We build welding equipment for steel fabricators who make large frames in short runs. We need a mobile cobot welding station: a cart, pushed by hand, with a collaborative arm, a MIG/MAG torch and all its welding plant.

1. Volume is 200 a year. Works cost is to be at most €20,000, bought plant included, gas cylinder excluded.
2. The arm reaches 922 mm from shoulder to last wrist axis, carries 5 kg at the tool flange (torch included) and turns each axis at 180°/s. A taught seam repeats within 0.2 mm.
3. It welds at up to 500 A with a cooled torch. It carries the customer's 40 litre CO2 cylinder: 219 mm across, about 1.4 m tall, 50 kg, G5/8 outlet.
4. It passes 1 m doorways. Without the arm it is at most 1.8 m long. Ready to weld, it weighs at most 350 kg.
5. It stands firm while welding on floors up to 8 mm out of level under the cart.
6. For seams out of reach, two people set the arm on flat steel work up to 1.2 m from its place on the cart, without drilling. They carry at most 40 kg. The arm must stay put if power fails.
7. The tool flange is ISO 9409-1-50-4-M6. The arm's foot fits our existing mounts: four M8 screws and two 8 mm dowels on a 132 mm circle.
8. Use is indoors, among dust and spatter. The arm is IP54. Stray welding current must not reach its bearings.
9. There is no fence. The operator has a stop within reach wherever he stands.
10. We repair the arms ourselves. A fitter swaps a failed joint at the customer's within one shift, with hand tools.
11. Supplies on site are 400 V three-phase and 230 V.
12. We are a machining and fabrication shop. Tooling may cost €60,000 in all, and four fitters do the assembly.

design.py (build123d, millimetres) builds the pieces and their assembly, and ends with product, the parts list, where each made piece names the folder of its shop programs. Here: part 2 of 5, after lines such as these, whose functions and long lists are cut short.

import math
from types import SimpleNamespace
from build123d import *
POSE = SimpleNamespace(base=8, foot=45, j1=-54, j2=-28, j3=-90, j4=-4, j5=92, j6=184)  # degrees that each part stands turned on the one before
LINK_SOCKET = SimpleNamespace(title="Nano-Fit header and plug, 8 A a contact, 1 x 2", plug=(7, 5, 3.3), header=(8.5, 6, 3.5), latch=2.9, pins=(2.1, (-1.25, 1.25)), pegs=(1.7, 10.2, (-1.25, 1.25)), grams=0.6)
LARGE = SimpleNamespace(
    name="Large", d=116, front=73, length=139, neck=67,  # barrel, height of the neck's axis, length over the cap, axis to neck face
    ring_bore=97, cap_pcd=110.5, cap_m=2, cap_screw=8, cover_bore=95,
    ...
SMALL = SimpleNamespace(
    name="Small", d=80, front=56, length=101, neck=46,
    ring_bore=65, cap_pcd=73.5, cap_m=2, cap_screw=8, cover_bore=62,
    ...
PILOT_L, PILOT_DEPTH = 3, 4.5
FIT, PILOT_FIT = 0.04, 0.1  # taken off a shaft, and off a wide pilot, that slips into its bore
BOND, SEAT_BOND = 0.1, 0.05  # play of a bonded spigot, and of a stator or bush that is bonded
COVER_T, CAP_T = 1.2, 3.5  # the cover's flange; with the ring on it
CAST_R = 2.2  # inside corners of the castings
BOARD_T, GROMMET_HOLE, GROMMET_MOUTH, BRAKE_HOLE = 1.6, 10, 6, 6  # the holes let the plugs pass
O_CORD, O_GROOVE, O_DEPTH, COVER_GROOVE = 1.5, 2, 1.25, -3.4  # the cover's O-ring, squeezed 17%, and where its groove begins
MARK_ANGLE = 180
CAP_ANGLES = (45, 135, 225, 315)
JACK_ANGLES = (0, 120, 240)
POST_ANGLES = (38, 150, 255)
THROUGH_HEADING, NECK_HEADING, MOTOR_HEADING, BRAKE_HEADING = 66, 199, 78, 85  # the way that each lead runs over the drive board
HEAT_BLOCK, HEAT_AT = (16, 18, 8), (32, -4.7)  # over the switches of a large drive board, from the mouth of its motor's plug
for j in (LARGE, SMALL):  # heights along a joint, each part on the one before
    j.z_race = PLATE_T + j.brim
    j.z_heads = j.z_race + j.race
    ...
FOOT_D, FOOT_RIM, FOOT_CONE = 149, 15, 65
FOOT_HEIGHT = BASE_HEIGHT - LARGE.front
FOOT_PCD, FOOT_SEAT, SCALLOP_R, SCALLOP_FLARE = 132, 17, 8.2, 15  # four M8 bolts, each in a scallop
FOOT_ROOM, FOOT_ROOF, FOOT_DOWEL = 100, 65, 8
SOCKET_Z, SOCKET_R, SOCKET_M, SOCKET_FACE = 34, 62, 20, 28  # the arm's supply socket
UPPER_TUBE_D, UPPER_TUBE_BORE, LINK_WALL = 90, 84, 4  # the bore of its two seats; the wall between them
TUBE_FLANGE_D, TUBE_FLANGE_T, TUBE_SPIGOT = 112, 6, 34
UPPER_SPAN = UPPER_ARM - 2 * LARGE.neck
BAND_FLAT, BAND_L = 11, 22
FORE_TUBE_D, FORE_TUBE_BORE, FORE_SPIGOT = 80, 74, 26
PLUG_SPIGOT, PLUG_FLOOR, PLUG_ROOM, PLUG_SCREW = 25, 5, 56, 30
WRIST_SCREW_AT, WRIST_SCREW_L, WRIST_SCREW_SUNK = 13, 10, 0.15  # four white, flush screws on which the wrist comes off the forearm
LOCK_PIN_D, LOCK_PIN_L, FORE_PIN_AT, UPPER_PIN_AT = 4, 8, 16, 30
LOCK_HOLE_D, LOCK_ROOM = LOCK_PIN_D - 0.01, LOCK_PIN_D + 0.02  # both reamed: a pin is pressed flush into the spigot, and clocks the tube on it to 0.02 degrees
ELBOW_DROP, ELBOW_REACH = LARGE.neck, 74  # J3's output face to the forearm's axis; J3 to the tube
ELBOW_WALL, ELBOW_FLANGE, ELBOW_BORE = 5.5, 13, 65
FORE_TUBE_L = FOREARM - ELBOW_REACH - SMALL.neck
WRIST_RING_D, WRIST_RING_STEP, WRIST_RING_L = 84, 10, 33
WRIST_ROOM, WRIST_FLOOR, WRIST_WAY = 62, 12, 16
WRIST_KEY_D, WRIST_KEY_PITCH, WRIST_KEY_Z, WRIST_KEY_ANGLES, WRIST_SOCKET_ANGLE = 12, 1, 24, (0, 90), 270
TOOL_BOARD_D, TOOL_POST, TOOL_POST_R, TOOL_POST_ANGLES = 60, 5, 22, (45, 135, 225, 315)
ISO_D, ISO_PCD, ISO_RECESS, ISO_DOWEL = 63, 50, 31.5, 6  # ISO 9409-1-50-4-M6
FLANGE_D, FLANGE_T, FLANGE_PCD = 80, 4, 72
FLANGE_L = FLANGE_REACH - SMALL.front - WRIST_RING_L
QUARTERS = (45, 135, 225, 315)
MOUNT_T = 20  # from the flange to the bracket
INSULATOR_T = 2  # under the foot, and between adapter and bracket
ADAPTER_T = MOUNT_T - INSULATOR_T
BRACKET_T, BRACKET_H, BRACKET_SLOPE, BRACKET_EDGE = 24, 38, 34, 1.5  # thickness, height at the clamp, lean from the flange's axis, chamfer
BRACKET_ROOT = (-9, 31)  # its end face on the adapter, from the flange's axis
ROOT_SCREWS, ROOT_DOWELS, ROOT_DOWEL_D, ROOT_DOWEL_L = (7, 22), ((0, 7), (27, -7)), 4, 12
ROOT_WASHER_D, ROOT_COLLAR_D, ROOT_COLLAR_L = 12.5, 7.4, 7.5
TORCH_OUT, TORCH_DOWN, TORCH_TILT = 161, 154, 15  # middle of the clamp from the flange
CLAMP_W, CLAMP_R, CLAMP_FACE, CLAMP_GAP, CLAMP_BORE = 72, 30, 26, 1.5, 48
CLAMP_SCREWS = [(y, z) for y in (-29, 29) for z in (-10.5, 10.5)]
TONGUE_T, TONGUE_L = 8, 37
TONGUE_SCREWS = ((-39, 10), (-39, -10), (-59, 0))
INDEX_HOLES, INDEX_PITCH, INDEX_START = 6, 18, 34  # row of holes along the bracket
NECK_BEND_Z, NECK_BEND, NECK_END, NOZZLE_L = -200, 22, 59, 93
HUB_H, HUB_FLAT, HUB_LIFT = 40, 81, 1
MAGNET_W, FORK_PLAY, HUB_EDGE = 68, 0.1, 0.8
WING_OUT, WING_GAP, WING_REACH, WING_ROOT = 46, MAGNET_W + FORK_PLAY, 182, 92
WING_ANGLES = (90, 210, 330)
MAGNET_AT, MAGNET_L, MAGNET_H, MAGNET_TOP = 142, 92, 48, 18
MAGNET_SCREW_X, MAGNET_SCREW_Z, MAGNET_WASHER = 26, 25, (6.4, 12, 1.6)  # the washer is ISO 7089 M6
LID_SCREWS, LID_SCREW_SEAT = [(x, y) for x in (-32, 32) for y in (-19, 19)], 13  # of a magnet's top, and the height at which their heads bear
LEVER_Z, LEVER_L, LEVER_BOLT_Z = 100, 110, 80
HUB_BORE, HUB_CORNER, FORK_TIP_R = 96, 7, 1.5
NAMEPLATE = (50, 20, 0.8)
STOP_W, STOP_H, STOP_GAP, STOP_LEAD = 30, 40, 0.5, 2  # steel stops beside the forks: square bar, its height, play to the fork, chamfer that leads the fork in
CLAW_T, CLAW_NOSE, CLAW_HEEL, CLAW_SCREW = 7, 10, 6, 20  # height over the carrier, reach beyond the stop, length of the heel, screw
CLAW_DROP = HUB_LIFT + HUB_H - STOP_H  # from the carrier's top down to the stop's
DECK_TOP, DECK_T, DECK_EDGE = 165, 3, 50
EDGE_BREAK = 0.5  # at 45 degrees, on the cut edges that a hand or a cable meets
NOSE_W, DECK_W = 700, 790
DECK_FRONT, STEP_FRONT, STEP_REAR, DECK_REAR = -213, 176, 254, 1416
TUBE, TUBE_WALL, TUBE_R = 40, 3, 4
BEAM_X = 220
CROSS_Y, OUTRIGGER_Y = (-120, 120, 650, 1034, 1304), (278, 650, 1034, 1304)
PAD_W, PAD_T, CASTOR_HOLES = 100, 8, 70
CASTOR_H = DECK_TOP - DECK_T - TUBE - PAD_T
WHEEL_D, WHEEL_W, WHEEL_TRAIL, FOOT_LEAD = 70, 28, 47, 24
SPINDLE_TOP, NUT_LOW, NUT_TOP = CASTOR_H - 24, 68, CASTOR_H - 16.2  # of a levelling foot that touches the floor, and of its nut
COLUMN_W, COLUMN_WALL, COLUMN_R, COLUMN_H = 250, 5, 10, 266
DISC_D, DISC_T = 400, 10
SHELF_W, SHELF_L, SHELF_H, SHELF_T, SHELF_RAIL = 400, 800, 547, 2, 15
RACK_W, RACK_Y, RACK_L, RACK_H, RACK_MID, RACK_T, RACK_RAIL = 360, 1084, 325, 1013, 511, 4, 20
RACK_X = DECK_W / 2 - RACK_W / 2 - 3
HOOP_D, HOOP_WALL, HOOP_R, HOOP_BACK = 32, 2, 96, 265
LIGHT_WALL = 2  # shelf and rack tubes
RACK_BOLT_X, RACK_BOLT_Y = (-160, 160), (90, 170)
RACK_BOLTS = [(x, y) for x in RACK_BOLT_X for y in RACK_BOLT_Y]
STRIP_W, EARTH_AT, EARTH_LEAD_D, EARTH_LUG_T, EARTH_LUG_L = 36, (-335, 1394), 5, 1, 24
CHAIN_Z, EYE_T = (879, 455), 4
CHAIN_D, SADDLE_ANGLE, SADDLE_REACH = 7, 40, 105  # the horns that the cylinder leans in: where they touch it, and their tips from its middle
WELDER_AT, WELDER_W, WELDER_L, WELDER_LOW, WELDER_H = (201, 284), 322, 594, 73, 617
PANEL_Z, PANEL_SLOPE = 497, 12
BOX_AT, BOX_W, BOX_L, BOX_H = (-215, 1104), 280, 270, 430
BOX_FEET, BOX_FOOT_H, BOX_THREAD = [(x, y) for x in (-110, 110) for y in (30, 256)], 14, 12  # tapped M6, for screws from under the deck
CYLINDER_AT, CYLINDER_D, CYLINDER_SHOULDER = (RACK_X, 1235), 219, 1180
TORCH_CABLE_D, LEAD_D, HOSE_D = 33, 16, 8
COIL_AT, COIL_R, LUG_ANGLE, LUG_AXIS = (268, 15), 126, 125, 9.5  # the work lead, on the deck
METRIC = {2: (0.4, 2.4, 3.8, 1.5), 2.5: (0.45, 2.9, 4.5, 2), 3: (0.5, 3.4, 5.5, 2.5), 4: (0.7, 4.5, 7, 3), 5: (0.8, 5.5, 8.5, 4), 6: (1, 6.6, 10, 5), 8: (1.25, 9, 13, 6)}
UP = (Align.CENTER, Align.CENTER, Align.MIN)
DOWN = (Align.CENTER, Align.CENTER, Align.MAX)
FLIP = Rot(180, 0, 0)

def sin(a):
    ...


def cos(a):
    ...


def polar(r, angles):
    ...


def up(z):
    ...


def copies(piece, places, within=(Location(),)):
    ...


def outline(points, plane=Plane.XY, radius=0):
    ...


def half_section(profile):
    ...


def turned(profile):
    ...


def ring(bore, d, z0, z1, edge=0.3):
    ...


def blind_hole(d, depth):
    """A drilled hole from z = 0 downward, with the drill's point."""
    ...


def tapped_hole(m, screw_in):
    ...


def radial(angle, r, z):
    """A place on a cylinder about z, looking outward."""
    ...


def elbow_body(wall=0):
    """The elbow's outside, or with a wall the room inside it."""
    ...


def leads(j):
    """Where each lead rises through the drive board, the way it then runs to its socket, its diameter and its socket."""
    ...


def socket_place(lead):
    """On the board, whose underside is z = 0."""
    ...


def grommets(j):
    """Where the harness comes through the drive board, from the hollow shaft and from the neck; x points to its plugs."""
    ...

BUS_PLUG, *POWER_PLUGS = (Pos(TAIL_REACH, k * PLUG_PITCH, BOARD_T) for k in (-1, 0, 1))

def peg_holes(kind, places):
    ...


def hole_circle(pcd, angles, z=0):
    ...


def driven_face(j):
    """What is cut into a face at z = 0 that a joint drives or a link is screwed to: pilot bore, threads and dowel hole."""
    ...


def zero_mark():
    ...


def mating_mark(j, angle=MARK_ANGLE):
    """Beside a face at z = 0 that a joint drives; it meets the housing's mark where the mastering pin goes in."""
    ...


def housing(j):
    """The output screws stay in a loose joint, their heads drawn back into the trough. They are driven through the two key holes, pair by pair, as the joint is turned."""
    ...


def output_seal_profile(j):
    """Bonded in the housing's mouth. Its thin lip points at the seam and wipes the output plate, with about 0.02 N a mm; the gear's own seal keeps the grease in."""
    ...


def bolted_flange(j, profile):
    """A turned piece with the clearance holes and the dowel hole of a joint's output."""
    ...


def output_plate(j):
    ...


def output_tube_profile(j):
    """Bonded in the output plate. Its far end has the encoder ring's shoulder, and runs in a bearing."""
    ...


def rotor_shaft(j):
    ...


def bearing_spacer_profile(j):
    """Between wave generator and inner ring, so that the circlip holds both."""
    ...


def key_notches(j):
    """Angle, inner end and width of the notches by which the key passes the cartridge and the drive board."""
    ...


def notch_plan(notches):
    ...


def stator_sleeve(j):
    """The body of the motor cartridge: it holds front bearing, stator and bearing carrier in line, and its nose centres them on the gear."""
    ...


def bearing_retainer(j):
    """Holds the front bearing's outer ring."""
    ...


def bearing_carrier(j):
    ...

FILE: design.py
def drive_board(j):
    """The motor's lead bends toward its plug as it rises, so its notch lies a little ahead of it."""
    motor, brake = leads(j)["motor"], leads(j)["brake"]
    ahead = Vector(motor[0]) + Vector(polar(2, [MOTOR_HEADING])[0])
    with BuildPart() as board:
        with BuildSketch():
            Circle(j.board_d / 2)
            with Locations(*grommets(j).values()):
                Circle(GROMMET_HOLE / 2, mode=Mode.SUBTRACT)
            SlotCenterPoint(Vector(j.link_at) * 1.6, j.link_at, GROMMET_MOUTH, mode=Mode.SUBTRACT)
            SlotCenterPoint(ahead * 1.6, ahead, 2.6 * j.motor_cable + 3, mode=Mode.SUBTRACT)
            add(notch_plan(key_notches(j)), mode=Mode.SUBTRACT)
            with Locations(brake[0]):
                Circle(BRAKE_HOLE / 2, mode=Mode.SUBTRACT)
            with Locations(polar(j.post_pcd / 2, POST_ANGLES)):
                Circle(j.small_m / 2 + 0.1, mode=Mode.SUBTRACT)
            add(peg_holes(LINK_SOCKET, [grommet * plug for grommet in grommets(j).values() for plug in POWER_PLUGS]), mode=Mode.SUBTRACT)
            add(peg_holes(j.motor_socket, [socket_place(motor)]), mode=Mode.SUBTRACT)
        extrude(amount=BOARD_T)
    return board.part


HEAT_PLACE = socket_place(leads(LARGE)["motor"]) * Pos(*HEAT_AT)


def heat_layer(thickness):
    with BuildPart() as layer:
        Box(*HEAT_BLOCK[:2], thickness, align=UP)
    return layer.part


def make_large_heat_block():
    """Takes the bridge's heat from the vias under its switches up to the cover."""
    return heat_layer(HEAT_BLOCK[2])


def cover_profile(j):
    spigot, root, boss = j.room - 0.1, j.room - 2 * O_DEPTH, j.ring_bore - 0.3
    return [(0, CAP_T - 2), (j.cover_bore, CAP_T - 2), (j.cover_bore, -4.5), (spigot, -4.5, 0.3), (spigot, COVER_GROOVE), (root, COVER_GROOVE), (root, COVER_GROOVE + O_GROOVE),
            (spigot, COVER_GROOVE + O_GROOVE), (spigot, 0), (j.d - 0.2, 0), (j.d - 0.2, COVER_T), (boss, COVER_T), (boss, CAP_T, 0.3), (0, CAP_T)]


def cover(j):
    with BuildPart() as part:
        revolve(half_section(cover_profile(j)), Axis.Z)
        with Locations(hole_circle(j.cap_pcd, CAP_ANGLES)):
            Hole(METRIC[j.cap_m][1] / 2)
        with Locations(hole_circle(j.cap_pcd, JACK_ANGLES)):  # threads under the ring, in which the cap's own screws jack the cover off its O-ring
            Hole(j.cap_m / 2)
    return part.part


def cap_ring_profile(j):
    return [(j.ring_bore, COVER_T), (j.d - 0.2, COVER_T), (j.d - 0.2, CAP_T, 0.6), (j.ring_bore, CAP_T)]


def cap_ring(j):
    with BuildPart() as part:
        revolve(half_section(cap_ring_profile(j)), Axis.Z)
        with Locations(hole_circle(j.cap_pcd, CAP_ANGLES, CAP_T)):
            CounterSinkHole(METRIC[j.cap_m][1] / 2, 1.12 * j.cap_m, counter_sink_angle=90)
    return part.part


def make_large_housing():
    return housing(LARGE)


def make_small_housing():
    return housing(SMALL)


def make_large_output_plate():
    return output_plate(LARGE)


def make_small_output_plate():
    return output_plate(SMALL)


def make_large_output_seal():
    return turned(output_seal_profile(LARGE))


def make_small_output_seal():
    return turned(output_seal_profile(SMALL))


def make_large_output_tube():
    return turned(output_tube_profile(LARGE))


def make_small_output_tube():
    return turned(output_tube_profile(SMALL))


def make_large_rotor_shaft():
    return rotor_shaft(LARGE)


def make_small_rotor_shaft():
    return rotor_shaft(SMALL)


def make_large_bearing_retainer():
    return bearing_retainer(LARGE)


def make_small_bearing_retainer():
    return bearing_retainer(SMALL)


def make_large_bearing_spacer():
    return turned(bearing_spacer_profile(LARGE))


def make_small_bearing_spacer():
    return turned(bearing_spacer_profile(SMALL))


def make_large_stator_sleeve():
    return stator_sleeve(LARGE)


def make_small_stator_sleeve():
    return stator_sleeve(SMALL)


def make_large_bearing_carrier():
    return bearing_carrier(LARGE)


def make_small_bearing_carrier():
    return bearing_carrier(SMALL)


def make_large_drive_board():
    return drive_board(LARGE)


def make_small_drive_board():
    return drive_board(SMALL)


def make_large_cover():
    return cover(LARGE)


def make_small_cover():
    return cover(SMALL)


def make_large_cap_ring():
    return cap_ring(LARGE)


def make_small_cap_ring():
    return cap_ring(SMALL)


# ================================================================ foot, links and wrist
FOOT_PROFILE = [(FOOT_ROOM, 0, 0.5), (FOOT_D, 0, 0.5), (FOOT_D, FOOT_RIM), (LARGE.d, FOOT_CONE), (LARGE.d, FOOT_HEIGHT), (LARGE.pilot - 4, FOOT_HEIGHT), (LARGE.pilot - 4, FOOT_ROOF), (FOOT_ROOM, FOOT_ROOF)]
FOOT_SOCKET = radial(90, SOCKET_R, SOCKET_Z)
FOOT_MARK = up(FOOT_HEIGHT) * mating_mark(LARGE)
ELBOW_MARK, WRIST_MARK = (mating_mark(j, MARK_ANGLE - 180) for j in (LARGE, SMALL))  # J3 and J6 have the middle of their range half a turn on


def make_foot():
    """Mounting face: 149 across, four 9 mm holes and two 8 mm dowels on a 132 circle."""
    with BuildPart() as foot:
        revolve(half_section(FOOT_PROFILE), Axis.Z)
        add([*(up(FOOT_HEIGHT) * cut for cut in driven_face(LARGE)), FOOT_MARK * zero_mark()], mode=Mode.SUBTRACT)
        with BuildSketch(Plane.XY.offset(FOOT_SEAT)):
            with PolarLocations(FOOT_PCD / 2 + 0.5, 4, QUARTERS[0]):
                add(offset(outline([(0, 0), (20, -20 * sin(SCALLOP_FLARE)), (20, 20 * sin(SCALLOP_FLARE))]), SCALLOP_R, mode=Mode.PRIVATE))
        extrude(amount=FOOT_HEIGHT, mode=Mode.SUBTRACT)
        with Locations(hole_circle(FOOT_PCD, QUARTERS, FOOT_SEAT)):
            Hole(4.5, FOOT_SEAT)
        add([place * Rot(180, 0, 0) * blind_hole(FOOT_DOWEL, 9) for place in hole_circle(FOOT_PCD, (0, 180))], mode=Mode.SUBTRACT)
        with Locations(FOOT_SOCKET):
            Cylinder(SOCKET_FACE / 2, 20, align=UP, mode=Mode.SUBTRACT)
            Cylinder(SOCKET_M / 2, 20, align=DOWN, mode=Mode.SUBTRACT)
    return foot.part


def make_base_socket():
    """Screwed into the foot, with the plug of the cable from the control box on it."""
    with BuildPart() as socket:
        revolve(half_section([(0, -10), (SOCKET_M, -10, 1), (SOCKET_M, 0), (26, 0), (26, 4), (20, 4), (20, 14), (25, 14, 1), (25, 28, 1), (20, 28), (20, 44), (14, 52), (0, 52)]), Axis.Z)
    return socket.part


TUBE_FLANGE_PROFILE = [(76, -PILOT_L, 0.5), (LARGE.pilot - PILOT_FIT, -PILOT_L, 0.4), (LARGE.pilot - PILOT_FIT, 0), (TUBE_FLANGE_D, 0), (TUBE_FLANGE_D, TUBE_FLANGE_T, 0.5),
                       (UPPER_TUBE_BORE - BOND, TUBE_FLANGE_T), (UPPER_TUBE_BORE - BOND, TUBE_FLANGE_T + TUBE_SPIGOT, 0.8), (76, TUBE_FLANGE_T + TUBE_SPIGOT, 0.5)]
UPPER_PIN = radial(270, UPPER_TUBE_D / 2, UPPER_PIN_AT)
FORE_PIN = radial(270, FORE_TUBE_D / 2, FORE_PIN_AT)
ELBOW_PIN = Pos(ELBOW_REACH + FORE_PIN_AT, 0, -ELBOW_DROP) * radial(270, FORE_TUBE_D / 2, 0)


def pin_hole(d):
    return turned([(0, 1), (d, 1), (d, -10), (0, -10)])


def make_tube_flange():
    with BuildPart() as flange:
        add(bolted_flange(LARGE, TUBE_FLANGE_PROFILE))
        add(UPPER_PIN * pin_hole(LOCK_HOLE_D), mode=Mode.SUBTRACT)
    return flange.part


def link_tube_profile(d, seat, seat_l, z0, z1):
    """Drawn tube with a bored seat at each end."""
    bore = d - 2 * LINK_WALL
    return [(seat, z0, 0.5), (d, z0, 0.3), (d, z1, 0.3), (seat, z1, 0.5), (seat, z1 - seat_l - 1), (bore, z1 - seat_l - 2), (bore, z0 + seat_l + 2), (seat, z0 + seat_l + 1)]


UPPER_TUBE_PROFILE = link_tube_profile(UPPER_TUBE_D, UPPER_TUBE_BORE, TUBE_SPIGOT, TUBE_FLANGE_T, UPPER_SPAN - TUBE_FLANGE_T)
UPPER_PINS = [UPPER_PIN, Pos(0, 0, UPPER_SPAN) * Rot(180, 0, 0) * UPPER_PIN]


def make_upper_arm_tube():
    with BuildPart() as tube:
        revolve(half_section(UPPER_TUBE_PROFILE), Axis.Z)
        add(copies(pin_hole(LOCK_ROOM), UPPER_PINS), mode=Mode.SUBTRACT)
    return tube.part


BAND_GRIP, BAND_LIP = TUBE_FLANGE_D - 2.3, UPPER_TUBE_D - 1.9  # 2% under the flange and the tube that it is stretched on
BAND_PROFILE = [(BAND_GRIP, 0), (LARGE.d, 0), (LARGE.d - 0.4, BAND_FLAT), (UPPER_TUBE_D + 4, BAND_L), (BAND_LIP, BAND_L), (BAND_LIP, BAND_L - 1.5), (BAND_GRIP, BAND_FLAT - 0.6)]


def make_sealing_band():
    """Covers the ring of screws at each end of the upper arm."""
    return turned(BAND_PROFILE)


ELBOW_END = Plane((ELBOW_REACH, 0, -ELBOW_DROP), x_dir=(0, 0, -1), z_dir=(1, 0, 0))


def elbow_room():
    """Cored."""
    with BuildPart() as room:
        add(elbow_body(ELBOW_WALL))
        add(ring(LARGE.pilot - 4, LARGE.d + 10, -ELBOW_FLANGE, 2, 1.5), mode=Mode.SUBTRACT)
        add(ELBOW_END.location * ring(ELBOW_BORE, FORE_TUBE_D + 4, -6, 4, 1.5), mode=Mode.SUBTRACT)
        fillet(room.edges().sort_by(SortBy.LENGTH)[-1], CAST_R)  # under the flange
    return room.part


def make_elbow():
    with BuildPart() as elbow:
        add(elbow_body())
        add(ELBOW_END.location * turned([(0, -1), (FORE_TUBE_BORE - BOND, -1), (FORE_TUBE_BORE - BOND, FORE_SPIGOT, 0.8), (0, FORE_SPIGOT)]))
        add(elbow_room(), mode=Mode.SUBTRACT)
        with Locations(ELBOW_END.offset(-3)):
            Cylinder(ELBOW_BORE / 2, 2 * FORE_SPIGOT, align=UP, mode=Mode.SUBTRACT)
        add([*driven_face(LARGE), ELBOW_PIN * pin_hole(LOCK_HOLE_D), ELBOW_MARK * zero_mark()], mode=Mode.SUBTRACT)
    return elbow.part


FORE_TUBE_PROFILE = link_tube_profile(FORE_TUBE_D, FORE_TUBE_BORE, FORE_SPIGOT, 0, FORE_TUBE_L)
WRIST_SCREWS = [radial(a, FORE_TUBE_D / 2, WRIST_SCREW_AT) for a in QUARTERS]  # on the plug
PLUG_IN_TUBE = up(FORE_TUBE_L) * Rot(180, 0, 0)
WRIST_SINK = 2.24 * 3 + 2 * WRIST_SCREW_SUNK


def make_forearm_tube():
    with BuildPart() as tube:
        revolve(half_section(FORE_TUBE_PROFILE), Axis.Z)
        add(FORE_PIN * pin_hole(LOCK_ROOM), mode=Mode.SUBTRACT)
        with Locations([PLUG_IN_TUBE * place for place in WRIST_SCREWS]):
            CounterSinkHole(METRIC[3][1] / 2, WRIST_SINK / 2, LINK_WALL, counter_sink_angle=90)
    return tube.part


PLUG_PROFILE = [(46, -PILOT_L, 0.5), (SMALL.pilot - PILOT_FIT, -PILOT_L, 0.4), (SMALL.pilot - PILOT_FIT, 0), (FORE_TUBE_BORE - FIT, 0), (FORE_TUBE_BORE - FIT, PLUG_SPIGOT, 0.6),
                (PLUG_ROOM, PLUG_SPIGOT), (PLUG_ROOM, PLUG_FLOOR), (46, PLUG_FLOOR, 0.5)]


def make_forearm_plug():
    """Screwed to the neck of J4. It slides into the forearm's tube and is screwed to it from outside; once the harness is unplugged under J4's cap, the wrist comes off whole."""
    with BuildPart() as plug:
        add(bolted_flange(SMALL, PLUG_PROFILE))
        add(copies(turned([(0, 0), (3, 0), (3, -13), (0, -13)]), WRIST_SCREWS), mode=Mode.SUBTRACT)
    return plug.part


WRIST_RING_PROFILE = [(WRIST_WAY, 0), (SMALL.d, 0), (SMALL.d, -WRIST_RING_STEP), (WRIST_RING_D, -WRIST_RING_STEP - 2), (WRIST_RING_D, -WRIST_RING_L, 1),
                      (WRIST_ROOM, -WRIST_RING_L, 0.5), (WRIST_ROOM, -WRIST_FLOOR), (WRIST_WAY, -WRIST_FLOOR, 0.8)]
WRIST_PORTS = [radial(a, WRIST_RING_D / 2, -WRIST_KEY_Z) for a in (*WRIST_KEY_ANGLES, WRIST_SOCKET_ANGLE)]
TOOL_STUD = 4


def make_wrist_ring():
    """Turns with J6: it holds the tool board, the two teaching keys and the tool socket."""
    with BuildPart() as part:
        revolve(half_section(WRIST_RING_PROFILE), Axis.Z)
        add([*driven_face(SMALL), WRIST_MARK * zero_mark()], mode=Mode.SUBTRACT)
        add(copies(tapped_hole(3, 6), hole_circle(FLANGE_PCD, QUARTERS, -WRIST_RING_L), [FLIP]), mode=Mode.SUBTRACT)
        with Locations(hole_circle(2 * TOOL_POST_R, TOOL_POST_ANGLES[::2])):
            Hole(1.25)
        with Locations(WRIST_PORTS):
            Cylinder(WRIST_KEY_D / 2, 14, align=DOWN, mode=Mode.SUBTRACT)
    return part.part


def make_wrist_key():
    return turned([(0, -10), (WRIST_KEY_D, -10, 0.5), (WRIST_KEY_D, -0.4), (WRIST_KEY_D - 2, -0.4), (WRIST_KEY_D - 2, 0.6, 0.5), (0, 0.6)])


def make_tool_socket():
    return turned([(0, -10), (WRIST_KEY_D, -10, 0.5), (WRIST_KEY_D, 0), (WRIST_KEY_D - 2, 0), (WRIST_KEY_D - 2, -4), (8, -4), (8, -0.5), (6, -0.5), (6, -5), (0, -5)])


TOOL_GROMMET = Location((3.5, 0, 0), (0, 0, 180))
TOOL_SIGNAL_PLACES = [Location((x, y, BOARD_T), (0, 0, a + 180)) for a in (0, 270, 90) for x, y in polar(22, [a])]  # toward key, key and tool socket


def make_tool_board():
    with BuildPart() as board:
        with BuildSketch():
            Circle(TOOL_BOARD_D / 2)
            with Locations(TOOL_GROMMET):
                Circle(GROMMET_HOLE / 2, mode=Mode.SUBTRACT)
            with Locations(polar(TOOL_POST_R, TOOL_POST_ANGLES[1::2])):
                Circle(1.35, mode=Mode.SUBTRACT)
            add(peg_holes(LINK_SOCKET, [TOOL_GROMMET * plug for plug in POWER_PLUGS]), mode=Mode.SUBTRACT)
        extrude(amount=BOARD_T)
    return board.part


# From the flange's face, z = 0, up into the wrist
TOOL_FLANGE_PROFILE = [(0, 6), (ISO_RECESS, 6), (ISO_RECESS, 0, 0.5), (ISO_D, 0, 0.5), (ISO_D, FLANGE_L - FLANGE_T), (FLANGE_D, FLANGE_L - FLANGE_T, 0.4), (FLANGE_D, FLANGE_L),
                       (WRIST_ROOM - FIT, FLANGE_L), (WRIST_ROOM - FIT, FLANGE_L + PILOT_L, 0.4), (0, FLANGE_L + PILOT_L)]
ISO_DOWEL_PLACE = Pos(-ISO_PCD / 2, 0)


def make_tool_flange():
    """ISO 9409-1-50-4-M6"""
    with BuildPart() as flange:
        revolve(half_section(TOOL_FLANGE_PROFILE), Axis.Z)
        add(copies(tapped_hole(6, 8), hole_circle(ISO_PCD, QUARTERS), [FLIP]), mode=Mode.SUBTRACT)
        add(ISO_DOWEL_PLACE * FLIP * blind_hole(ISO_DOWEL, 8), mode=Mode.SUBTRACT)
        with Locations([place * FLIP for place in hole_circle(FLANGE_PCD, QUARTERS, FLANGE_L - FLANGE_T)]):
            CounterSinkHole(1.7, 3.36, FLANGE_T, counter_sink_angle=90)
    return flange.part


# ================================================================ torch mount
ADAPTER_PROFILE = [(0, -ADAPTER_T), (ISO_D, -ADAPTER_T, 0.8), (ISO_D, 0, 0.5), (ISO_RECESS - FIT, 0), (ISO_RECESS - FIT, 4, 0.5), (0, 4)]
ADAPTER_SEAT, ROOT_SEAT = -12, -8  # where the heads of the screws into the flange and into the bracket bear
ROOT_DOWEL_DEPTH = (ROOT_DOWEL_L - INSULATOR_T) / 2 + 1
DOWEL_SLOT_L, DOWEL_SLOT_W, DOWEL_SLOT_DEPTH = 7, ISO_DOWEL + 0.02, 8  # radial, so that the pilot centres the adapter and the flange's dowel only clocks it


def dowel_slot():
    with BuildSketch() as slot:
        with Locations(ISO_DOWEL_PLACE):
            SlotOverall(DOWEL_SLOT_L, DOWEL_SLOT_W)
    return slot.sketch


def make_torch_adapter():
    with BuildPart() as adapter:
        revolve(half_section(ADAPTER_PROFILE), Axis.Z)
        with Locations([place * FLIP for place in hole_circle(ISO_PCD, QUARTERS, -ADAPTER_T)]):
            CounterBoreHole(3.3, 5.25, ADAPTER_T + ADAPTER_SEAT)
        with Locations([(x, 0, 4) for x in ROOT_SCREWS]):
            CounterBoreHole(ROOT_COLLAR_D / 2 + 0.05, ROOT_WASHER_D / 2 + 0.25, 4 - ROOT_SEAT + INSULATOR_T)
        extrude(dowel_slot(), -DOWEL_SLOT_DEPTH, mode=Mode.SUBTRACT)
        add([Pos(x, y, -ADAPTER_T) * FLIP * blind_hole(ROOT_DOWEL_D, ROOT_DOWEL_DEPTH) for x, y in ROOT_DOWELS], mode=Mode.SUBTRACT)
    return adapter.part


def make_torch_insulator():
    """With the shoulder washers and ceramic dowels, it keeps bracket, clamp and torch, and any welding current in them, off the arm."""
    with BuildPart() as plate:
        with BuildSketch():
            add(outline(rectangle(*BRACKET_ROOT, -BRACKET_T / 2, BRACKET_T / 2), radius=BRACKET_EDGE))
            with Locations([(x, 0) for x in ROOT_SCREWS]):
                Circle(3.3, mode=Mode.SUBTRACT)
            with Locations(*ROOT_DOWELS):
                Circle(ROOT_DOWEL_D / 2 + 0.1, mode=Mode.SUBTRACT)
        extrude(amount=INSULATOR_T)
    return plate.part


# Bracket, clamp and torch lie about the middle of the clamp, with z up the torch.
CLAMP_ON_TOOL = Pos(TORCH_OUT, 0, -TORCH_DOWN) * Rot(0, TORCH_TILT, 0)
BRACKET_END = CLAMP_ON_TOOL.inverse() * Pos(0, 0, -MOUNT_T)
BRACKET_LINE = BRACKET_END * Pos(sum(BRACKET_ROOT) / 2, 0) * Rot(0, -BRACKET_SLOPE, 0)
INDEX_POINTS = [(p.X, p.Z) for p in ((BRACKET_LINE * Pos(0, 0, -INDEX_START - k * INDEX_PITCH)).position for k in range(INDEX_HOLES))]
SIDEWAYS = Rot(-90, 0, 0)  # turns z toward +y


def bracket_outline():
    lower, upper = ((BRACKET_END * Pos(x, 0)).position for x in BRACKET_ROOT)
    lean, half = math.tan(math.radians(BRACKET_SLOPE + TORCH_TILT)), BRACKET_H / 2
    return [(lower.X, lower.Z), (lower.X + (lower.Z + half) * lean, -half), (-CLAMP_R, -half), (-CLAMP_R, half), (upper.X + (upper.Z - half) * lean, half), (upper.X, upper.Z)]


def bracket_plan():
    with BuildSketch(Plane.XZ) as plan:
        add(outline(bracket_outline()))
        fillet(plan.vertices().sort_by_distance((*bracket_outline()[4], 0))[0], 7)
    return plan.sketch


def make_torch_bracket():
    side = BRACKET_T / 2
    with BuildPart() as bracket:
        extrude(bracket_plan(), side, both=True)
        chamfer(bracket.faces().filter_by(Plane.XZ).edges(), BRACKET_EDGE)
        with Locations((-CLAMP_R, 0, 0)):
            Box(2 * TONGUE_L + 2, TONGUE_T, 4 * BRACKET_H, mode=Mode.SUBTRACT)
        with BuildSketch(Plane.XZ.offset(-side)):
            SlotCenterPoint([(a + b) / 2 for a, b in zip(INDEX_POINTS[0], INDEX_POINTS[-1])], INDEX_POINTS[0], 15)
        extrude(amount=2, mode=Mode.SUBTRACT)
        with Locations([Pos(x, side, z) * SIDEWAYS for x, z in INDEX_POINTS]):
            Hole(5, 8)
        with Locations(Pos(INDEX_POINTS[0][0], 0, INDEX_POINTS[0][1]) * SIDEWAYS):
            Hole(3)
        with Locations([Pos(x, side, z) * SIDEWAYS for x, z in TONGUE_SCREWS]):
            CounterBoreHole(2.75, 4.5, 4, side)
            Hole(2.5)
        add(copies(tapped_hole(6, 8), [BRACKET_END * Pos(x, 0) for x in ROOT_SCREWS]), mode=Mode.SUBTRACT)
        with Locations([BRACKET_END * Pos(x, y) for x, y in ROOT_DOWELS]):
            Hole(ROOT_DOWEL_D / 2, ROOT_DOWEL_DEPTH + 0.3 * ROOT_DOWEL_D)
    return bracket.part


CLAMP_SEAT_PLAN = [(-CLAMP_GAP / 2, CLAMP_W / 2), (-16, CLAMP_W / 2), (-CLAMP_R, 20), (-CLAMP_R, (TONGUE_T - BOND) / 2), (-CLAMP_R - TONGUE_L, (TONGUE_T - BOND) / 2)]

CLAMP_CAP_PLAN = [(CLAMP_GAP / 2, CLAMP_W / 2), (15, CLAMP_W / 2), (CLAMP_R, CLAMP_FACE / 2)]
CLAMP_HEAD, CLAMP_SCREW_IN = 9, 10.3  # where the screws' heads bear; how far they reach into the seat


def clamp_half(plan):
    with BuildPart() as half:
        extrude(outline(plan + [(x, -y) for x, y in plan[::-1]]), BRACKET_H / 2, both=True)
        Cylinder(CLAMP_BORE / 2, BRACKET_H, mode=Mode.SUBTRACT)
    return half.part


def make_clamp_seat():
    with BuildPart() as seat:
        add(clamp_half(CLAMP_SEAT_PLAN))
        add(copies(tapped_hole(6, CLAMP_SCREW_IN), [Location((-CLAMP_GAP / 2, y, z), (0, 90, 0)) for y, z in CLAMP_SCREWS]), mode=Mode.SUBTRACT)
        with Locations([Pos(x, 0, z) * SIDEWAYS for x, z in TONGUE_SCREWS]):
            Hole(2.75)
    return seat.part


def make_clamp_cap():
    with BuildPart() as cap:
        add(clamp_half(CLAMP_CAP_PLAN))
        with Locations([Location((CLAMP_R, y, z), (0, 90, 0)) for y, z in CLAMP_SCREWS]):
            CounterBoreHole(3.3, 5.25, CLAMP_R - CLAMP_HEAD)
    return cap.part


# ================================================================ magnetic base
HUB_BOLTS, HUB_DOWELS = hole_circle(FOOT_PCD, [a + POSE.foot for a in QUARTERS]), hole_circle(FOOT_PCD, (POSE.foot, POSE.foot + 180))


def hub_plan():
    with BuildSketch() as plan:
        root = (HUB_FLAT - WING_OUT * cos(30)) / sin(30)  # where a wing leaves the flat beside it
        fork = [(root, -WING_OUT), (WING_REACH, -WING_OUT), (WING_REACH, -WING_GAP / 2), (WING_ROOT, -WING_GAP / 2)]
        fork += [(x, -y) for x, y in fork[::-1]]
        Polygon(*[(x * cos(a) - y * sin(a), x * sin(a) + y * cos(a)) for a in WING_ANGLES for x, y in fork], align=None)
        fillet([v for v in plan.vertices() if math.hypot(v.X, v.Y) < WING_REACH - 20], HUB_CORNER)  # inside corners
        fillet([v for v in plan.vertices() if math.hypot(v.X, v.Y) > WING_REACH], FORK_TIP_R)
    return plan.sketch


def make_base_carrier():
    with BuildPart() as carrier:
        extrude(hub_plan(), HUB_H)
        chamfer(carrier.faces().sort_by(Axis.Z)[-1].edges(), HUB_EDGE)  # leads the magnets in
        chamfer(carrier.faces().sort_by(Axis.Z)[0].edges(), EDGE_BREAK)
        Hole(HUB_BORE / 2)
        add(copies(tapped_hole(8, 14), [Pos(0, 0, HUB_H)], HUB_BOLTS) + copies(blind_hole(FOOT_DOWEL, 11), [Pos(0, 0, HUB_H)], HUB_DOWELS), mode=Mode.SUBTRACT)
        with Locations([Rot(0, 0, a) * Pos(MAGNET_AT, 0, -HUB_LIFT) * place for a in WING_ANGLES for place in MAGNET_SCREWS]):
            Cylinder(3.3, WING_OUT - WING_GAP / 2, align=DOWN, mode=Mode.SUBTRACT)
    return carrier.part


def make_insulating_plate():
    """Keeps stray welding current from the workpiece out of the arm."""
    with BuildPart() as plate:
        with BuildSketch():
            Circle(FOOT_D / 2 + 1)
            with Locations(HUB_BOLTS):
                Circle(4.5, mode=Mode.SUBTRACT)
            with Locations(HUB_DOWELS):
                Circle(4.25, mode=Mode.SUBTRACT)
        extrude(amount=INSULATOR_T)
    return plate.part


def make_insulating_washer(bore=8.2, collar=8.9, length=6, d=15):
    return turned([(bore, -length), (collar, -length), (collar, 0), (d, 0), (d, INSULATOR_T), (bore, INSULATOR_T)])


STOPS = [Rot(0, 0, a) * Pos(0, WING_OUT + STOP_GAP) for a in (0, 180)]  # about a magnet, between the heads of its screws


def make_base_stop():
    """Six are welded to the disc and take the arm's twist. Six loose ones go with the station, to be tack-welded to the work."""
    with BuildPart() as stop:
        extrude(outline([(0, 0), (STOP_W, 0), (STOP_W, STOP_H), (STOP_LEAD, STOP_H), (0, STOP_H - STOP_LEAD)], Plane.YZ), STOP_W / 2, both=True)
        add(Pos(0, STOP_W / 2, STOP_H) * tapped_hole(6, CLAW_SCREW - CLAW_T - CLAW_DROP), mode=Mode.SUBTRACT)
    return stop.part


def make_base_claw():
    """Its heel stands on the stop and its nose presses on the fork, with the screw between them. It comes off before the arm is lifted."""
    heel = STOP_W - CLAW_HEEL
    with BuildPart() as claw:
        extrude(outline([(-CLAW_NOSE, 0), (heel, 0), (heel, -CLAW_DROP), (STOP_W, -CLAW_DROP), (STOP_W, CLAW_T), (-CLAW_NOSE, CLAW_T)], Plane.YZ), STOP_W / 2, both=True)
        chamfer(claw.faces().sort_by(Axis.Z)[-1].edges(), EDGE_BREAK)
        with Locations((0, STOP_W / 2, CLAW_T)):
            Hole(METRIC[6][1] / 2)
    return claw.part


def make_nameplate():
    with BuildPart() as plate:
        with BuildSketch():
            RectangleRounded(*NAMEPLATE[:2], 1.5)
        extrude(amount=NAMEPLATE[2])
    return plate.part


# ================================================================ cart
def box_tube(w, h, wall, length, plane=Plane.XY):
    """Sawn square or flat tube along z."""
    with BuildPart() as tube:
        radius = COLUMN_R if w == COLUMN_W else TUBE_R
        with BuildSketch(plane):
            RectangleRounded(w, h, radius)
            RectangleRounded(w - 2 * wall, h - 2 * wall, radius - wall, mode=Mode.SUBTRACT)
        extrude(amount=length)
    return tube.part


DECK_SIDE = [(NOSE_W / 2, DECK_FRONT), (NOSE_W / 2, STEP_FRONT), (DECK_W / 2, STEP_REAR), (DECK_W / 2, DECK_REAR)]
DECK_OUTLINE = DECK_SIDE + [(-x, y) for x, y in DECK_SIDE[::-1]]
DECK_HOLES = [(RACK_X + x, RACK_Y + y) for x, y in RACK_BOLTS] + [EARTH_AT, (0, 0)]  # the last vents the column
SKIRT_H = DECK_EDGE - DECK_T
SKIRT_R = 4  # inside radius of the two bends


def rims(part):
    """The edges round a flat piece's top and bottom."""
    return part.faces().filter_by(Plane.XY).edges()


def plate(points, thick, holes=(), d=9, radius=0, broken=False):
    with BuildPart() as part:
        extrude(outline(points, radius=radius), thick)
        if broken:
            chamfer(rims(part), EDGE_BREAK)
        if holes:
            with Locations(*holes):
                Hole(d / 2)
    return part.part


def rectangle(x0, x1, y0, y1):
    return [(x0, y0), (x1, y0), (x1, y1), (x0, y1)]


def make_deck():
    with BuildPart() as deck:
        add(plate(DECK_OUTLINE, DECK_T, DECK_HOLES, broken=True))
        with Locations([Pos(*BOX_AT) * Pos(x, y) for x, y in BOX_FEET]):
            Hole(METRIC[6][1] / 2)
    return deck.part


def make_nose_skirt():
    return plate(rectangle(-NOSE_W / 2, NOSE_W / 2, 0, SKIRT_H), DECK_T, broken=True)


def make_rear_skirt():
    return plate(rectangle(-DECK_W / 2, DECK_W / 2, 0, SKIRT_H), DECK_T, broken=True)


STEP_ANGLE = math.degrees(math.atan2((DECK_W - NOSE_W) / 2, STEP_REAR - STEP_FRONT))


def make_side_skirt():
    """The right one; turned over, it is the left."""
    (x0, y0), (_, y1), (x1, y2), (_, y3) = DECK_SIDE
    back = DECK_T * math.tan(math.radians(STEP_ANGLE / 2))
    outer = [(x0, y0 + DECK_T), (x0, y1), (x1, y2), (x1, y3 - DECK_T)]
    inner = [(x0 - DECK_T, y0 + DECK_T), (x0 - DECK_T, y1 + back), (x1 - DECK_T, y2 + back), (x1 - DECK_T, y3 - DECK_T)]
    with BuildPart() as skirt:
        with BuildSketch() as plan:
            add(outline(outer + inner[::-1]))
            for point, radius in ((outer[1], SKIRT_R), (inner[1], SKIRT_R + DECK_T), (outer[2], SKIRT_R + DECK_T), (inner[2], SKIRT_R)):
                fillet(plan.vertices().sort_by_distance((*point, 0))[0], radius)
        extrude(amount=SKIRT_H / 2, both=True)
        chamfer(rims(skirt), EDGE_BREAK)
    return skirt.part


BEAM_L, CROSS_L, OUTRIGGER_L = DECK_REAR - DECK_FRONT - 2 * DECK_T, 2 * BEAM_X - TUBE, DECK_W / 2 - DECK_T - BEAM_X - TUBE / 2
LEG_L, LONG_RAIL_L, SHORT_RAIL_L = SHELF_H - SHELF_T, SHELF_L - 2 * TUBE, SHELF_W - 2 * TUBE


def make_beam():
    return box_tube(TUBE, TUBE, TUBE_WALL, BEAM_L)


def make_cross_member():
    return box_tube(TUBE, TUBE, TUBE_WALL, CROSS_L)


def make_outrigger():
    return box_tube(TUBE, TUBE, TUBE_WALL, OUTRIGGER_L)


CASTOR_SCREWS = [(x * CASTOR_HOLES / 2, y * CASTOR_HOLES / 2) for x in (-1, 1) for y in (-1, 1)]


def make_castor_pad():
    return plate(rectangle(-PAD_W / 2, PAD_W / 2, -PAD_W / 2, PAD_W / 2), PAD_T, CASTOR_SCREWS, 8, 6)


STRIP_SPAN = CROSS_Y[-2] + TUBE / 2 - RACK_Y, CROSS_Y[-1] - TUBE / 2 - RACK_Y


def make_rack_strip():
    """Under the deck, from one cross tube to the next, tapped for the rack's bolts."""
    return plate(rectangle(-STRIP_W / 2, STRIP_W / 2, *STRIP_SPAN), PAD_T, [(0, y) for y in RACK_BOLT_Y], 8)


def make_earth_lug():
    """The lead comes in along -x."""
    with BuildPart() as lug:
        with BuildSketch():
            Circle(7.5)
            Rectangle(EARTH_LUG_L, 6, align=(Align.MIN, Align.CENTER))
            Circle(4.2, mode=Mode.SUBTRACT)
        extrude(amount=EARTH_LUG_T)
        with Locations(Location((EARTH_LUG_L, 0, EARTH_LEAD_D / 2 + 0.5), (0, 90, 0))):
            Cylinder(EARTH_LEAD_D / 2, 10, align=DOWN)
    return lug.part


def make_column():
    return box_tube(COLUMN_W, COLUMN_W, COLUMN_WALL, COLUMN_H)


def make_pedestal_disc():
    with BuildPart() as disc:
        Cylinder(DISC_D / 2, DISC_T, align=UP)
        chamfer(rims(disc), EDGE_BREAK)
    return disc.part


def make_shelf_leg():
    return box_tube(TUBE, TUBE, LIGHT_WALL, LEG_L)


def make_long_shelf_rail():
    return box_tube(TUBE, SHELF_RAIL, LIGHT_WALL, LONG_RAIL_L)


def make_short_shelf_rail():
    return box_tube(TUBE, SHELF_RAIL, LIGHT_WALL, SHORT_RAIL_L)


def make_shelf_top():
    return plate(rectangle(0, SHELF_W, 0, SHELF_L), SHELF_T, radius=TUBE_R, broken=True)


# The rack lies about the middle of its front edge, on the deck.
POST_X, POST_L, HOOP_Z = (RACK_W - TUBE) / 2, RACK_H - RACK_T - TUBE / 2, RACK_H - TUBE / 2 - 2
SIDE_RAIL_L = HOOP_BACK - TUBE  # to the hoop's axis


def make_rack_plate():
    return plate(rectangle(-RACK_W / 2, RACK_W / 2, 0, RACK_L), RACK_T, RACK_BOLTS, radius=TUBE_R, broken=True)


def make_rack_post():
    with BuildPart() as post:
        add(box_tube(TUBE, TUBE, LIGHT_WALL, POST_L + TUBE))
        split(bisect_by=Plane((0, 0, POST_L), z_dir=(-1, 0, 1)), keep=Keep.BOTTOM)
    return post.part


def make_rack_head():
    with BuildPart() as head:
        add(box_tube(TUBE, TUBE, LIGHT_WALL, 2 * RACK_W, Plane.XY.offset(-RACK_W)))
        for end in (-1, 1):
            split(bisect_by=Plane((0, 0, end * POST_X), z_dir=(-1, 0, end)), keep=Keep.BOTTOM)
    return head.part


def make_rack_tie():
    return box_tube(TUBE, TUBE, LIGHT_WALL, RACK_W - 2 * TUBE)


def make_rack_rail():
    with BuildPart() as rail:
        add(box_tube(RACK_RAIL, TUBE, LIGHT_WALL, SIDE_RAIL_L))
        with Locations(Location((0, 0, SIDE_RAIL_L), (90, 0, 0))):  # coped to the hoop
            Cylinder(HOOP_D / 2, 2 * TUBE, mode=Mode.SUBTRACT)
    return rail.part


def make_rack_hoop():
    with BuildPart() as hoop:
        with BuildLine():
            FilletPolyline((0, TUBE, HOOP_Z), (0, HOOP_BACK, HOOP_Z), (0, HOOP_BACK, RACK_T), radius=HOOP_R)
        with BuildSketch(Plane((0, TUBE, HOOP_Z), z_dir=(0, 1, 0))):
            Circle(HOOP_D / 2)
            Circle(HOOP_D / 2 - HOOP_WALL, mode=Mode.SUBTRACT)
        sweep()
    return hoop.part


def make_saddle_horn():
    """Welded behind the rack's cross bars, left and right: a V that the chains pull the cylinder into."""
    r, middle, slope = CYLINDER_D / 2, CYLINDER_AT[1] - RACK_Y, math.tan(math.radians(SADDLE_ANGLE))
    x, y = r * sin(SADDLE_ANGLE), middle - r * cos(SADDLE_ANGLE)
    heel = POST_X - TUBE / 2 - 5
    with BuildPart() as horn:
        extrude(outline([(x - (y - TUBE - 3) / slope, TUBE), (heel, TUBE), (heel, TUBE + 20), (SADDLE_REACH, y + (SADDLE_REACH - x) * slope), (x - (y - TUBE - 3) / slope, TUBE + 3)]), EYE_T / 2, both=True)
    return horn.part


def make_chain_eye():
    with BuildPart() as eye:
        with BuildSketch(Plane.YZ):
            with Locations((12, 0)):
                Circle(12)
                Rectangle(12, 24, align=(Align.MAX, Align.CENTER))
                Circle(6.5, mode=Mode.SUBTRACT)
        extrude(amount=EYE_T / 2, both=True)
    return eye.part


# ================================================================ torch, bought whole; z runs up its body from the middle of the clamp
def make_torch_body():
    with BuildPart() as body:
        ribs = [p for z in range(178, 198, 5) for p in ((42, z), (40, z + 1), (40, z + 2), (42, z + 3))]
        revolve(half_section([(0, 34), (49, 34), (52, 42), (46, 132), (46, 145), (44, 145), (44, 147), (50, 147, 1), (50, 175, 1.5), (42, 175), *ribs, (42, 201, 1), (0, 201)]), Axis.Z)
        for z, r in ((34, 25.5), (60, 32), (132, 24.5)):  # the faceted grip
            with BuildSketch(Plane.XY.offset(z)):
                RegularPolygon(r, 8, rotation=22.5)
        loft(ruled=True)
        with Locations(radial(90, 28, 88), radial(270, 28, 88)):  # screws of the grip's halves
            Cylinder(4, 8, mode=Mode.SUBTRACT)
    return body.part


def make_torch_sleeve():
    return turned([(0, -21), (CLAMP_BORE, -21), (CLAMP_BORE, 34, 0.5), (0, 34)])


def make_torch_nut():
    with BuildPart() as nut:
        revolve(half_section([(0, -74), (32, -74), (32, -63), (60, -63, 2), (60, -21, 3), (0, -21)]), Axis.Z)
        with Locations((0, 0, -42)):
            with PolarLocations(31, 12):
                Box(6, 6, 26, mode=Mode.SUBTRACT)
    return nut.part


NOZZLE = Pos(0, 0, NECK_BEND_Z) * Rot(0, NECK_BEND, 0) * Pos(0, 0, -NECK_END)


def make_torch_neck():
    with BuildPart() as neck:
        with BuildLine():
            FilletPolyline((0, 0, -90), (0, 0, NECK_BEND_Z), NOZZLE.position, radius=110)
        with BuildSketch(Plane.XY.offset(-90)):
            Circle(10)
        sweep()
        revolve(half_section([(0, -97), (25, -97, 1), (27, -84), (25, -83), (28, -82), (28, -74), (0, -74)]), Axis.Z)
    return neck.part


def make_torch_nozzle():
    with BuildPart() as nozzle:
        revolve(half_section([(0, 0), (26, 0, 1), (26, -14), (24, -15), (28, -17), (28, -30), (27, -31), (28, -32), (28, -50), (19, -NOZZLE_L), (16, -NOZZLE_L),
                              (20, -60), (8, -60), (8, 8 - NOZZLE_L), (4, 2 - NOZZLE_L), (1.2, 2 - NOZZLE_L), (1.2, -NOZZLE_L - 12), (0, -NOZZLE_L - 12)]), Axis.Z)  # with contact tip and wire
    return nozzle.part


# ================================================================ lifting magnets, switched by a lever, bought
def magnet_plan(z):
    with BuildSketch(Plane.XY.offset(z)) as plan:
        Rectangle(MAGNET_L, MAGNET_W)
        chamfer(plan.vertices(), 13)
        fillet(plan.vertices(), 10)
    return plan.sketch


MAGNET_SCREWS = [Plane((x, s * WING_OUT, MAGNET_SCREW_Z), z_dir=(0, s, 0)).location for s in (-1, 1) for x in (-MAGNET_SCREW_X, MAGNET_SCREW_X)]


def make_magnet_body():
    with BuildPart() as body:
        extrude(magnet_plan(0), MAGNET_H)
        with Locations(MAGNET_SCREWS):
            Cylinder(3, 24, align=DOWN, mode=Mode.SUBTRACT)
        with Locations([(x, y, MAGNET_H) for x, y in LID_SCREWS]):
            Hole(2, 10)
    return body.part


def make_magnet_top():
    with BuildPart() as top:
        extrude(magnet_plan(MAGNET_H), MAGNET_TOP)
        chamfer(top.faces().sort_by(Axis.Z)[-1].edges(), 1.5)
        with Locations((0, 0, MAGNET_H + MAGNET_TOP)):
            Hole(6.05)
            with Locations(LID_SCREWS):
                CounterBoreHole(2.25, 3.75, MAGNET_TOP - LID_SCREW_SEAT)
        with Locations((0, 0, MAGNET_H)):
            Cylinder(11, 3.2, align=UP, mode=Mode.SUBTRACT)  # holds the lever's collar
    return top.part


def make_magnet_lever():
    with BuildPart() as lever:
        revolve(half_section([(0, MAGNET_H + 0.1), (21, MAGNET_H + 0.1), (21, MAGNET_H + 3.1), (12, MAGNET_H + 3.1), (12, 73), (19, 73, 1), (19, LEVER_Z), (0, LEVER_Z)]), Axis.Z)
        with Locations(Location((0, 0, LEVER_Z), (90, 0, 0))):
            add(turned([(0, -26), (20, -26, 2), (20, 14), (15, 18), (15, 42), (17, 44), (21, LEVER_L, 3), (0, LEVER_L)]))
        with Locations(Location((0, 0, LEVER_BOLT_Z), (0, 90, 0))):  # the cross bolt that holds it on the spindle
            add(turned([(0, -13.5), (4, -13.5), (4, 9), (7, 9), (7, 13, 0.5), (0, 13)]))
        with BuildSketch(Plane.YZ.offset(-9)):  # and its nut
            with Locations((0, LEVER_BOLT_Z)):
                RegularPolygon(3.5, 6, major_radius=False)
        extrude(amount=-3.5)
        with Locations(Location((0, 0, LEVER_Z + 8), (0, 90, 0))):  # lifting eye
            Torus(12, 3.5)
    return lever.part


# ================================================================ levelling castors, bought; the wheel trails toward +x
def make_castor_plate():
    with BuildPart() as plate:
        with BuildSketch(Plane.XY.offset(CASTOR_H)):
            RectangleRounded(PAD_W - 6, PAD_W - 6, 10)
            with GridLocations(CASTOR_HOLES, CASTOR_HOLES, 2, 2):
                Circle(4.5, mode=Mode.SUBTRACT)
        extrude(amount=-6)
        with Locations((0, 0, CASTOR_H - 6)):
            Cylinder(34, 9, align=DOWN)  # swivel race
            Cylinder(8, 22, align=DOWN)  # king pin
    return plate.part


def make_castor_body():
    top, axle = CASTOR_H - 15.1, WHEEL_D / 2
    with BuildPart() as body:
        with Locations((-FOOT_LEAD, 0, 22)):
            Cylinder(43, 24, align=UP)  # guard round the levelling foot
        fillet(body.edges().filter_by(GeomType.CIRCLE), 4)
        extrude(outline([(-10, 22), (WHEEL_TRAIL, 22), (63, axle), (61, 56), (54, 76), (28, 81), (28, top), (-10, top)], Plane.XZ, 4), 26, both=True)
        with Locations(Location((WHEEL_TRAIL, 0, axle), (90, 0, 0))):
            Cylinder(17, 52)  # the fork's round nose
        with BuildSketch(Plane.XY.offset(26)):  # the cheeks beside the thumb wheel
            Circle(41)
            Rectangle(48, 74, mode=Mode.INTERSECT)
        extrude(amount=top - 26)
        with Locations((0, 0, top)):
            Cylinder(41, 16, align=DOWN)
            Hole(8.05, 13.5)
        with Locations((-FOOT_LEAD, 0, 20)):
            Cylinder(32, top - 36, align=UP, mode=Mode.SUBTRACT)
        with Locations((-FOOT_LEAD, 0, NUT_LOW)):  # the spindle's nut
            Cylinder(11, top - 15 - NUT_LOW, align=UP)
            Cylinder(6, NUT_TOP + 0.1 - NUT_LOW, align=UP, mode=Mode.SUBTRACT)
        with Locations(Location((WHEEL_TRAIL, 0, axle), (90, 0, 0))):
            Cylinder(axle + 1.5, WHEEL_W + 3, mode=Mode.SUBTRACT)
            Cylinder(5, 52)  # hollow axle
            Hole(3)
    return body.part


def make_castor_wheel():
    return turned([(10.1, -WHEEL_W / 2), (WHEEL_D, -WHEEL_W / 2, 4), (WHEEL_D, WHEEL_W / 2, 4), (10.1, WHEEL_W / 2)])


def make_castor_foot():
    with BuildPart() as foot:
        revolve(half_section([(0, 0), (62, 0, 2), (62, 28), (30, 32), (12, 34), (12, SPINDLE_TOP), (0, SPINDLE_TOP)]), Axis.Z)
        with BuildSketch(Plane.XY.offset(48)):  # thumb wheel
            Circle(29)
            with PolarLocations(31, 8):
                Circle(7, mode=Mode.SUBTRACT)
        extrude(amount=10)
    return foot.part


# ================================================================ welding source, bought
PANEL = Plane((0, 30, PANEL_Z), x_dir=(1, 0, 0), z_dir=(0, -cos(PANEL_SLOPE), sin(PANEL_SLOPE)))
WELDER_JOIN = [(16, WELDER_LOW), (16, 410), (50, 585), (50, WELDER_H)]  # where case and front frame meet, y and z
WELDER_REAR = ((-110, 520), (-60, 520), (-110, 440), (110, 520), (-110, 200), (110, 200))  # feeder power and control, robot link, heater, cooler, mains


def welder_section():
    w = WELDER_W / 2
    return outline([(-w, WELDER_LOW), (w, WELDER_LOW), (w, WELDER_H - 28), (w - 20, WELDER_H), (20 - w, WELDER_H), (-w, WELDER_H - 28)], Plane.XZ)


def make_welder_case():
    w = WELDER_W / 2
    with BuildPart() as case:
        extrude(outline([*WELDER_JOIN, (WELDER_L - 24, WELDER_H), (WELDER_L, WELDER_H - 24), (WELDER_L, WELDER_LOW)], Plane.YZ), w, both=True)
        extrude(welder_section(), -WELDER_L, mode=Mode.INTERSECT)
        for side in (-w, w):
            with Locations((side, 152, 243)):  # louvres
                with Locations([(0, y, 15.6 * (k - 7.5)) for y in (-45, 45) for k in range(16)]):
                    Box(7, 76, 9)
            with Locations((side, 300, WELDER_H - 59)):  # seam of the lid
                Box(2, 510, 2, mode=Mode.SUBTRACT)
            with Locations([Location((side, y, z), (0, 90, 0)) for y, z in ((58, 526), (582, 530), (28, 335), (582, 338), (28, 153), (582, 156), (70, 86), (308, 86), (545, 86))]):
                Cylinder(5, 7)  # screw heads
        with Locations([Location((x, WELDER_L, z), (90, 0, 0)) for x, z in WELDER_REAR]):  # glands and sockets
            Cylinder(15, 24)
    return case.part


def make_welder_front():
    w = WELDER_W / 2
    with BuildPart() as front:
        extrude(outline([(0, WELDER_LOW), *WELDER_JOIN, (34, WELDER_H), (22, 585), (-4, 420), (0, 390)], Plane.YZ), w, both=True)
        extrude(welder_section(), 60, both=True, mode=Mode.INTERSECT)
        extrude(outline([(-134, -80), (134, -80), (134, 68), (122, 80), (-122, 80), (-134, 68)], PANEL), 60, mode=Mode.SUBTRACT)
        extrude(outline([(-138, WELDER_LOW + 6), (138, WELDER_LOW + 6), (138, 140), (126, 152), (-126, 152), (-138, 140)], Plane.XZ), -12, mode=Mode.SUBTRACT)
        with BuildSketch(Plane.XZ):
            with Locations((0, 371)):
                Ellipse(55, 15)  # badge
        extrude(amount=2)
        for x in (-w, w):
            with BuildSketch(Plane.YZ.offset(x)):  # flutes beside the panel
                SlotCenterPoint((20, 495), (29, 545), 6)
            extrude(amount=1.5, both=True, mode=Mode.SUBTRACT)
    return front.part


def make_welder_panel():
    with BuildPart() as panel:
        extrude(outline([(-133, -79), (133, -79), (133, 67), (121, 79), (-121, 79), (-133, 67)], PANEL), 2)
        with Locations(PANEL.offset(2)):
            with Locations(WELDER_LAMPS):
                Hole(1.5, 0.5)
            with Locations(WELDER_KNOB):
                with PolarLocations(22, 11, -135, 270, endpoint=True):  # the knob's scale
                    Box(6, 1.2, 0.8, mode=Mode.SUBTRACT)
    return panel.part


WELDER_KEYS = [(x, 13) for x in (-88, -52, -24, 4, 39, 63, 95)] + [(x, -46) for x in (-99, -68, -37, -6, 24)]
WELDER_MODE_KEYS, WELDER_KNOB = [(-84, 59), (-84, 36)], (72, -28)
WELDER_LAMPS = [(x, y + rise) for x, y in WELDER_KEYS[1:] for rise in ((15,) if y > 0 else (16, 24, 32))] + [(x, y) for x in (98, 110) for y in (41, 49, 57)]


def make_welder_key():
    with BuildPart() as key:
        with BuildSketch():
            RectangleRounded(19, 17, 3)
        extrude(amount=1.5)
    return key.part


def make_welder_display():
    with BuildPart() as display:
        Box(146, 27, 1.5, align=UP)
        for x, width in ((-60, 14), (-18, 40), (42, 40)):  # windows for job, current and voltage
            with Locations((x, 0, 1.5)):
                Box(width, 18, 1, mode=Mode.SUBTRACT)
    return display.part


def make_knob(d=28, h=20):
    with BuildPart() as knob:
        revolve(half_section([(0, 0), (d + 6, 0), (d + 6, 3), (d, 4), (d - 2, h, 1.5), (0, h)]), Axis.Z)
        with Locations((0, 0, 6)):
            with PolarLocations(d / 2 + 1, 10):
                Cylinder(2.4, h, align=UP, mode=Mode.SUBTRACT)
    return knob.part


def make_welder_grille():
    w, low, high = WELDER_W / 2 - 4, 165, 381
    with BuildPart() as grille:
        edge = [(w, low), (w, high), (112, high), (78, high - 30)]
        extrude(outline([(64, low + 16), (92, low), *edge, *[(-x, z) for x, z in edge[::-1]], (-92, low), (-64, low + 16)], Plane.XZ), 10)
        with Locations([(0, -10, low + 27 + 17.5 * k) for k in range(9)]):
            Box(130, 14, 8, mode=Mode.SUBTRACT)
        with Locations([(x, -10, low + 27 + 17.5 * k) for x in (-113, 113) for k in range(9)]):
            Box(80, 14, 8, mode=Mode.SUBTRACT)
        with Locations([(x, -10, z) for x in (-130, 130) for z in (low + 9.5, high - 31.5, high - 14)]):
            Box(46, 14, 8, mode=Mode.SUBTRACT)
    return grille.part


def make_welder_handle():
    with BuildPart() as handle:
        extrude(outline([(-128, 0), (-92, 0), (-80, 34), (80, 34), (92, 0), (128, 0), (124, 22), (98, 54), (-98, 54), (-124, 22)], Plane.XZ, 3), 22, both=True)
    return handle.part


def make_welder_eye():
    with BuildPart() as eye:
        Cylinder(11, 6, align=UP)
        with Locations(Location((0, 0, 20), (90, 0, 0))):
            Torus(13, 4)
    return eye.part


def welder_castor():
    with BuildPart() as castor:
        with Locations(Location((0, 0, 28), (0, 90, 0))):
            Cylinder(28, 22)
            Cylinder(12, 34)
        extrude(outline([(-8, 24), (8, 24), (42, 62), (42, WELDER_LOW), (-8, WELDER_LOW)], Plane.YZ), 15, both=True)
        with Locations(Location((0, 54, 50), (-30, 0, 0))):  # brake pedal, pressed down
            Box(22, 40, 4)
    return castor.part


def make_welder_chassis():
    with BuildPart() as chassis:
        with Locations((0, WELDER_L / 2, WELDER_LOW)):
            Box(WELDER_W - 30, WELDER_L - 110, 3, align=DOWN)
        with Locations([(x, y, 0) for x in (-128, 128) for y in (80, 490)]):
            add(welder_castor())
    return chassis.part


def make_work_plug():
    with BuildPart() as plug:
        with Locations(Rot(90, 0, 0)):
            add(turned([(0, 0), (30, 0), (30, 18), (42, 22), (42, 56, 6), (0, 56)]))
        with Locations((0, -40, -12)):
            Cylinder(12, 30, align=DOWN)
    return plug.part


def make_work_lug():
    """On the free end of the work lead, which comes in along -x."""
    with BuildPart() as lug:
        with Locations(Location((0, 0, LUG_AXIS), (0, 90, 0))):
            Cylinder(LEAD_D / 2, 20, align=UP)
        with BuildSketch():
            with Locations((32, 0)):
                SlotOverall(36, 20)
            with Locations((39, 0)):
                Circle(5.25, mode=Mode.SUBTRACT)
        extrude(amount=4)
    return lug.part
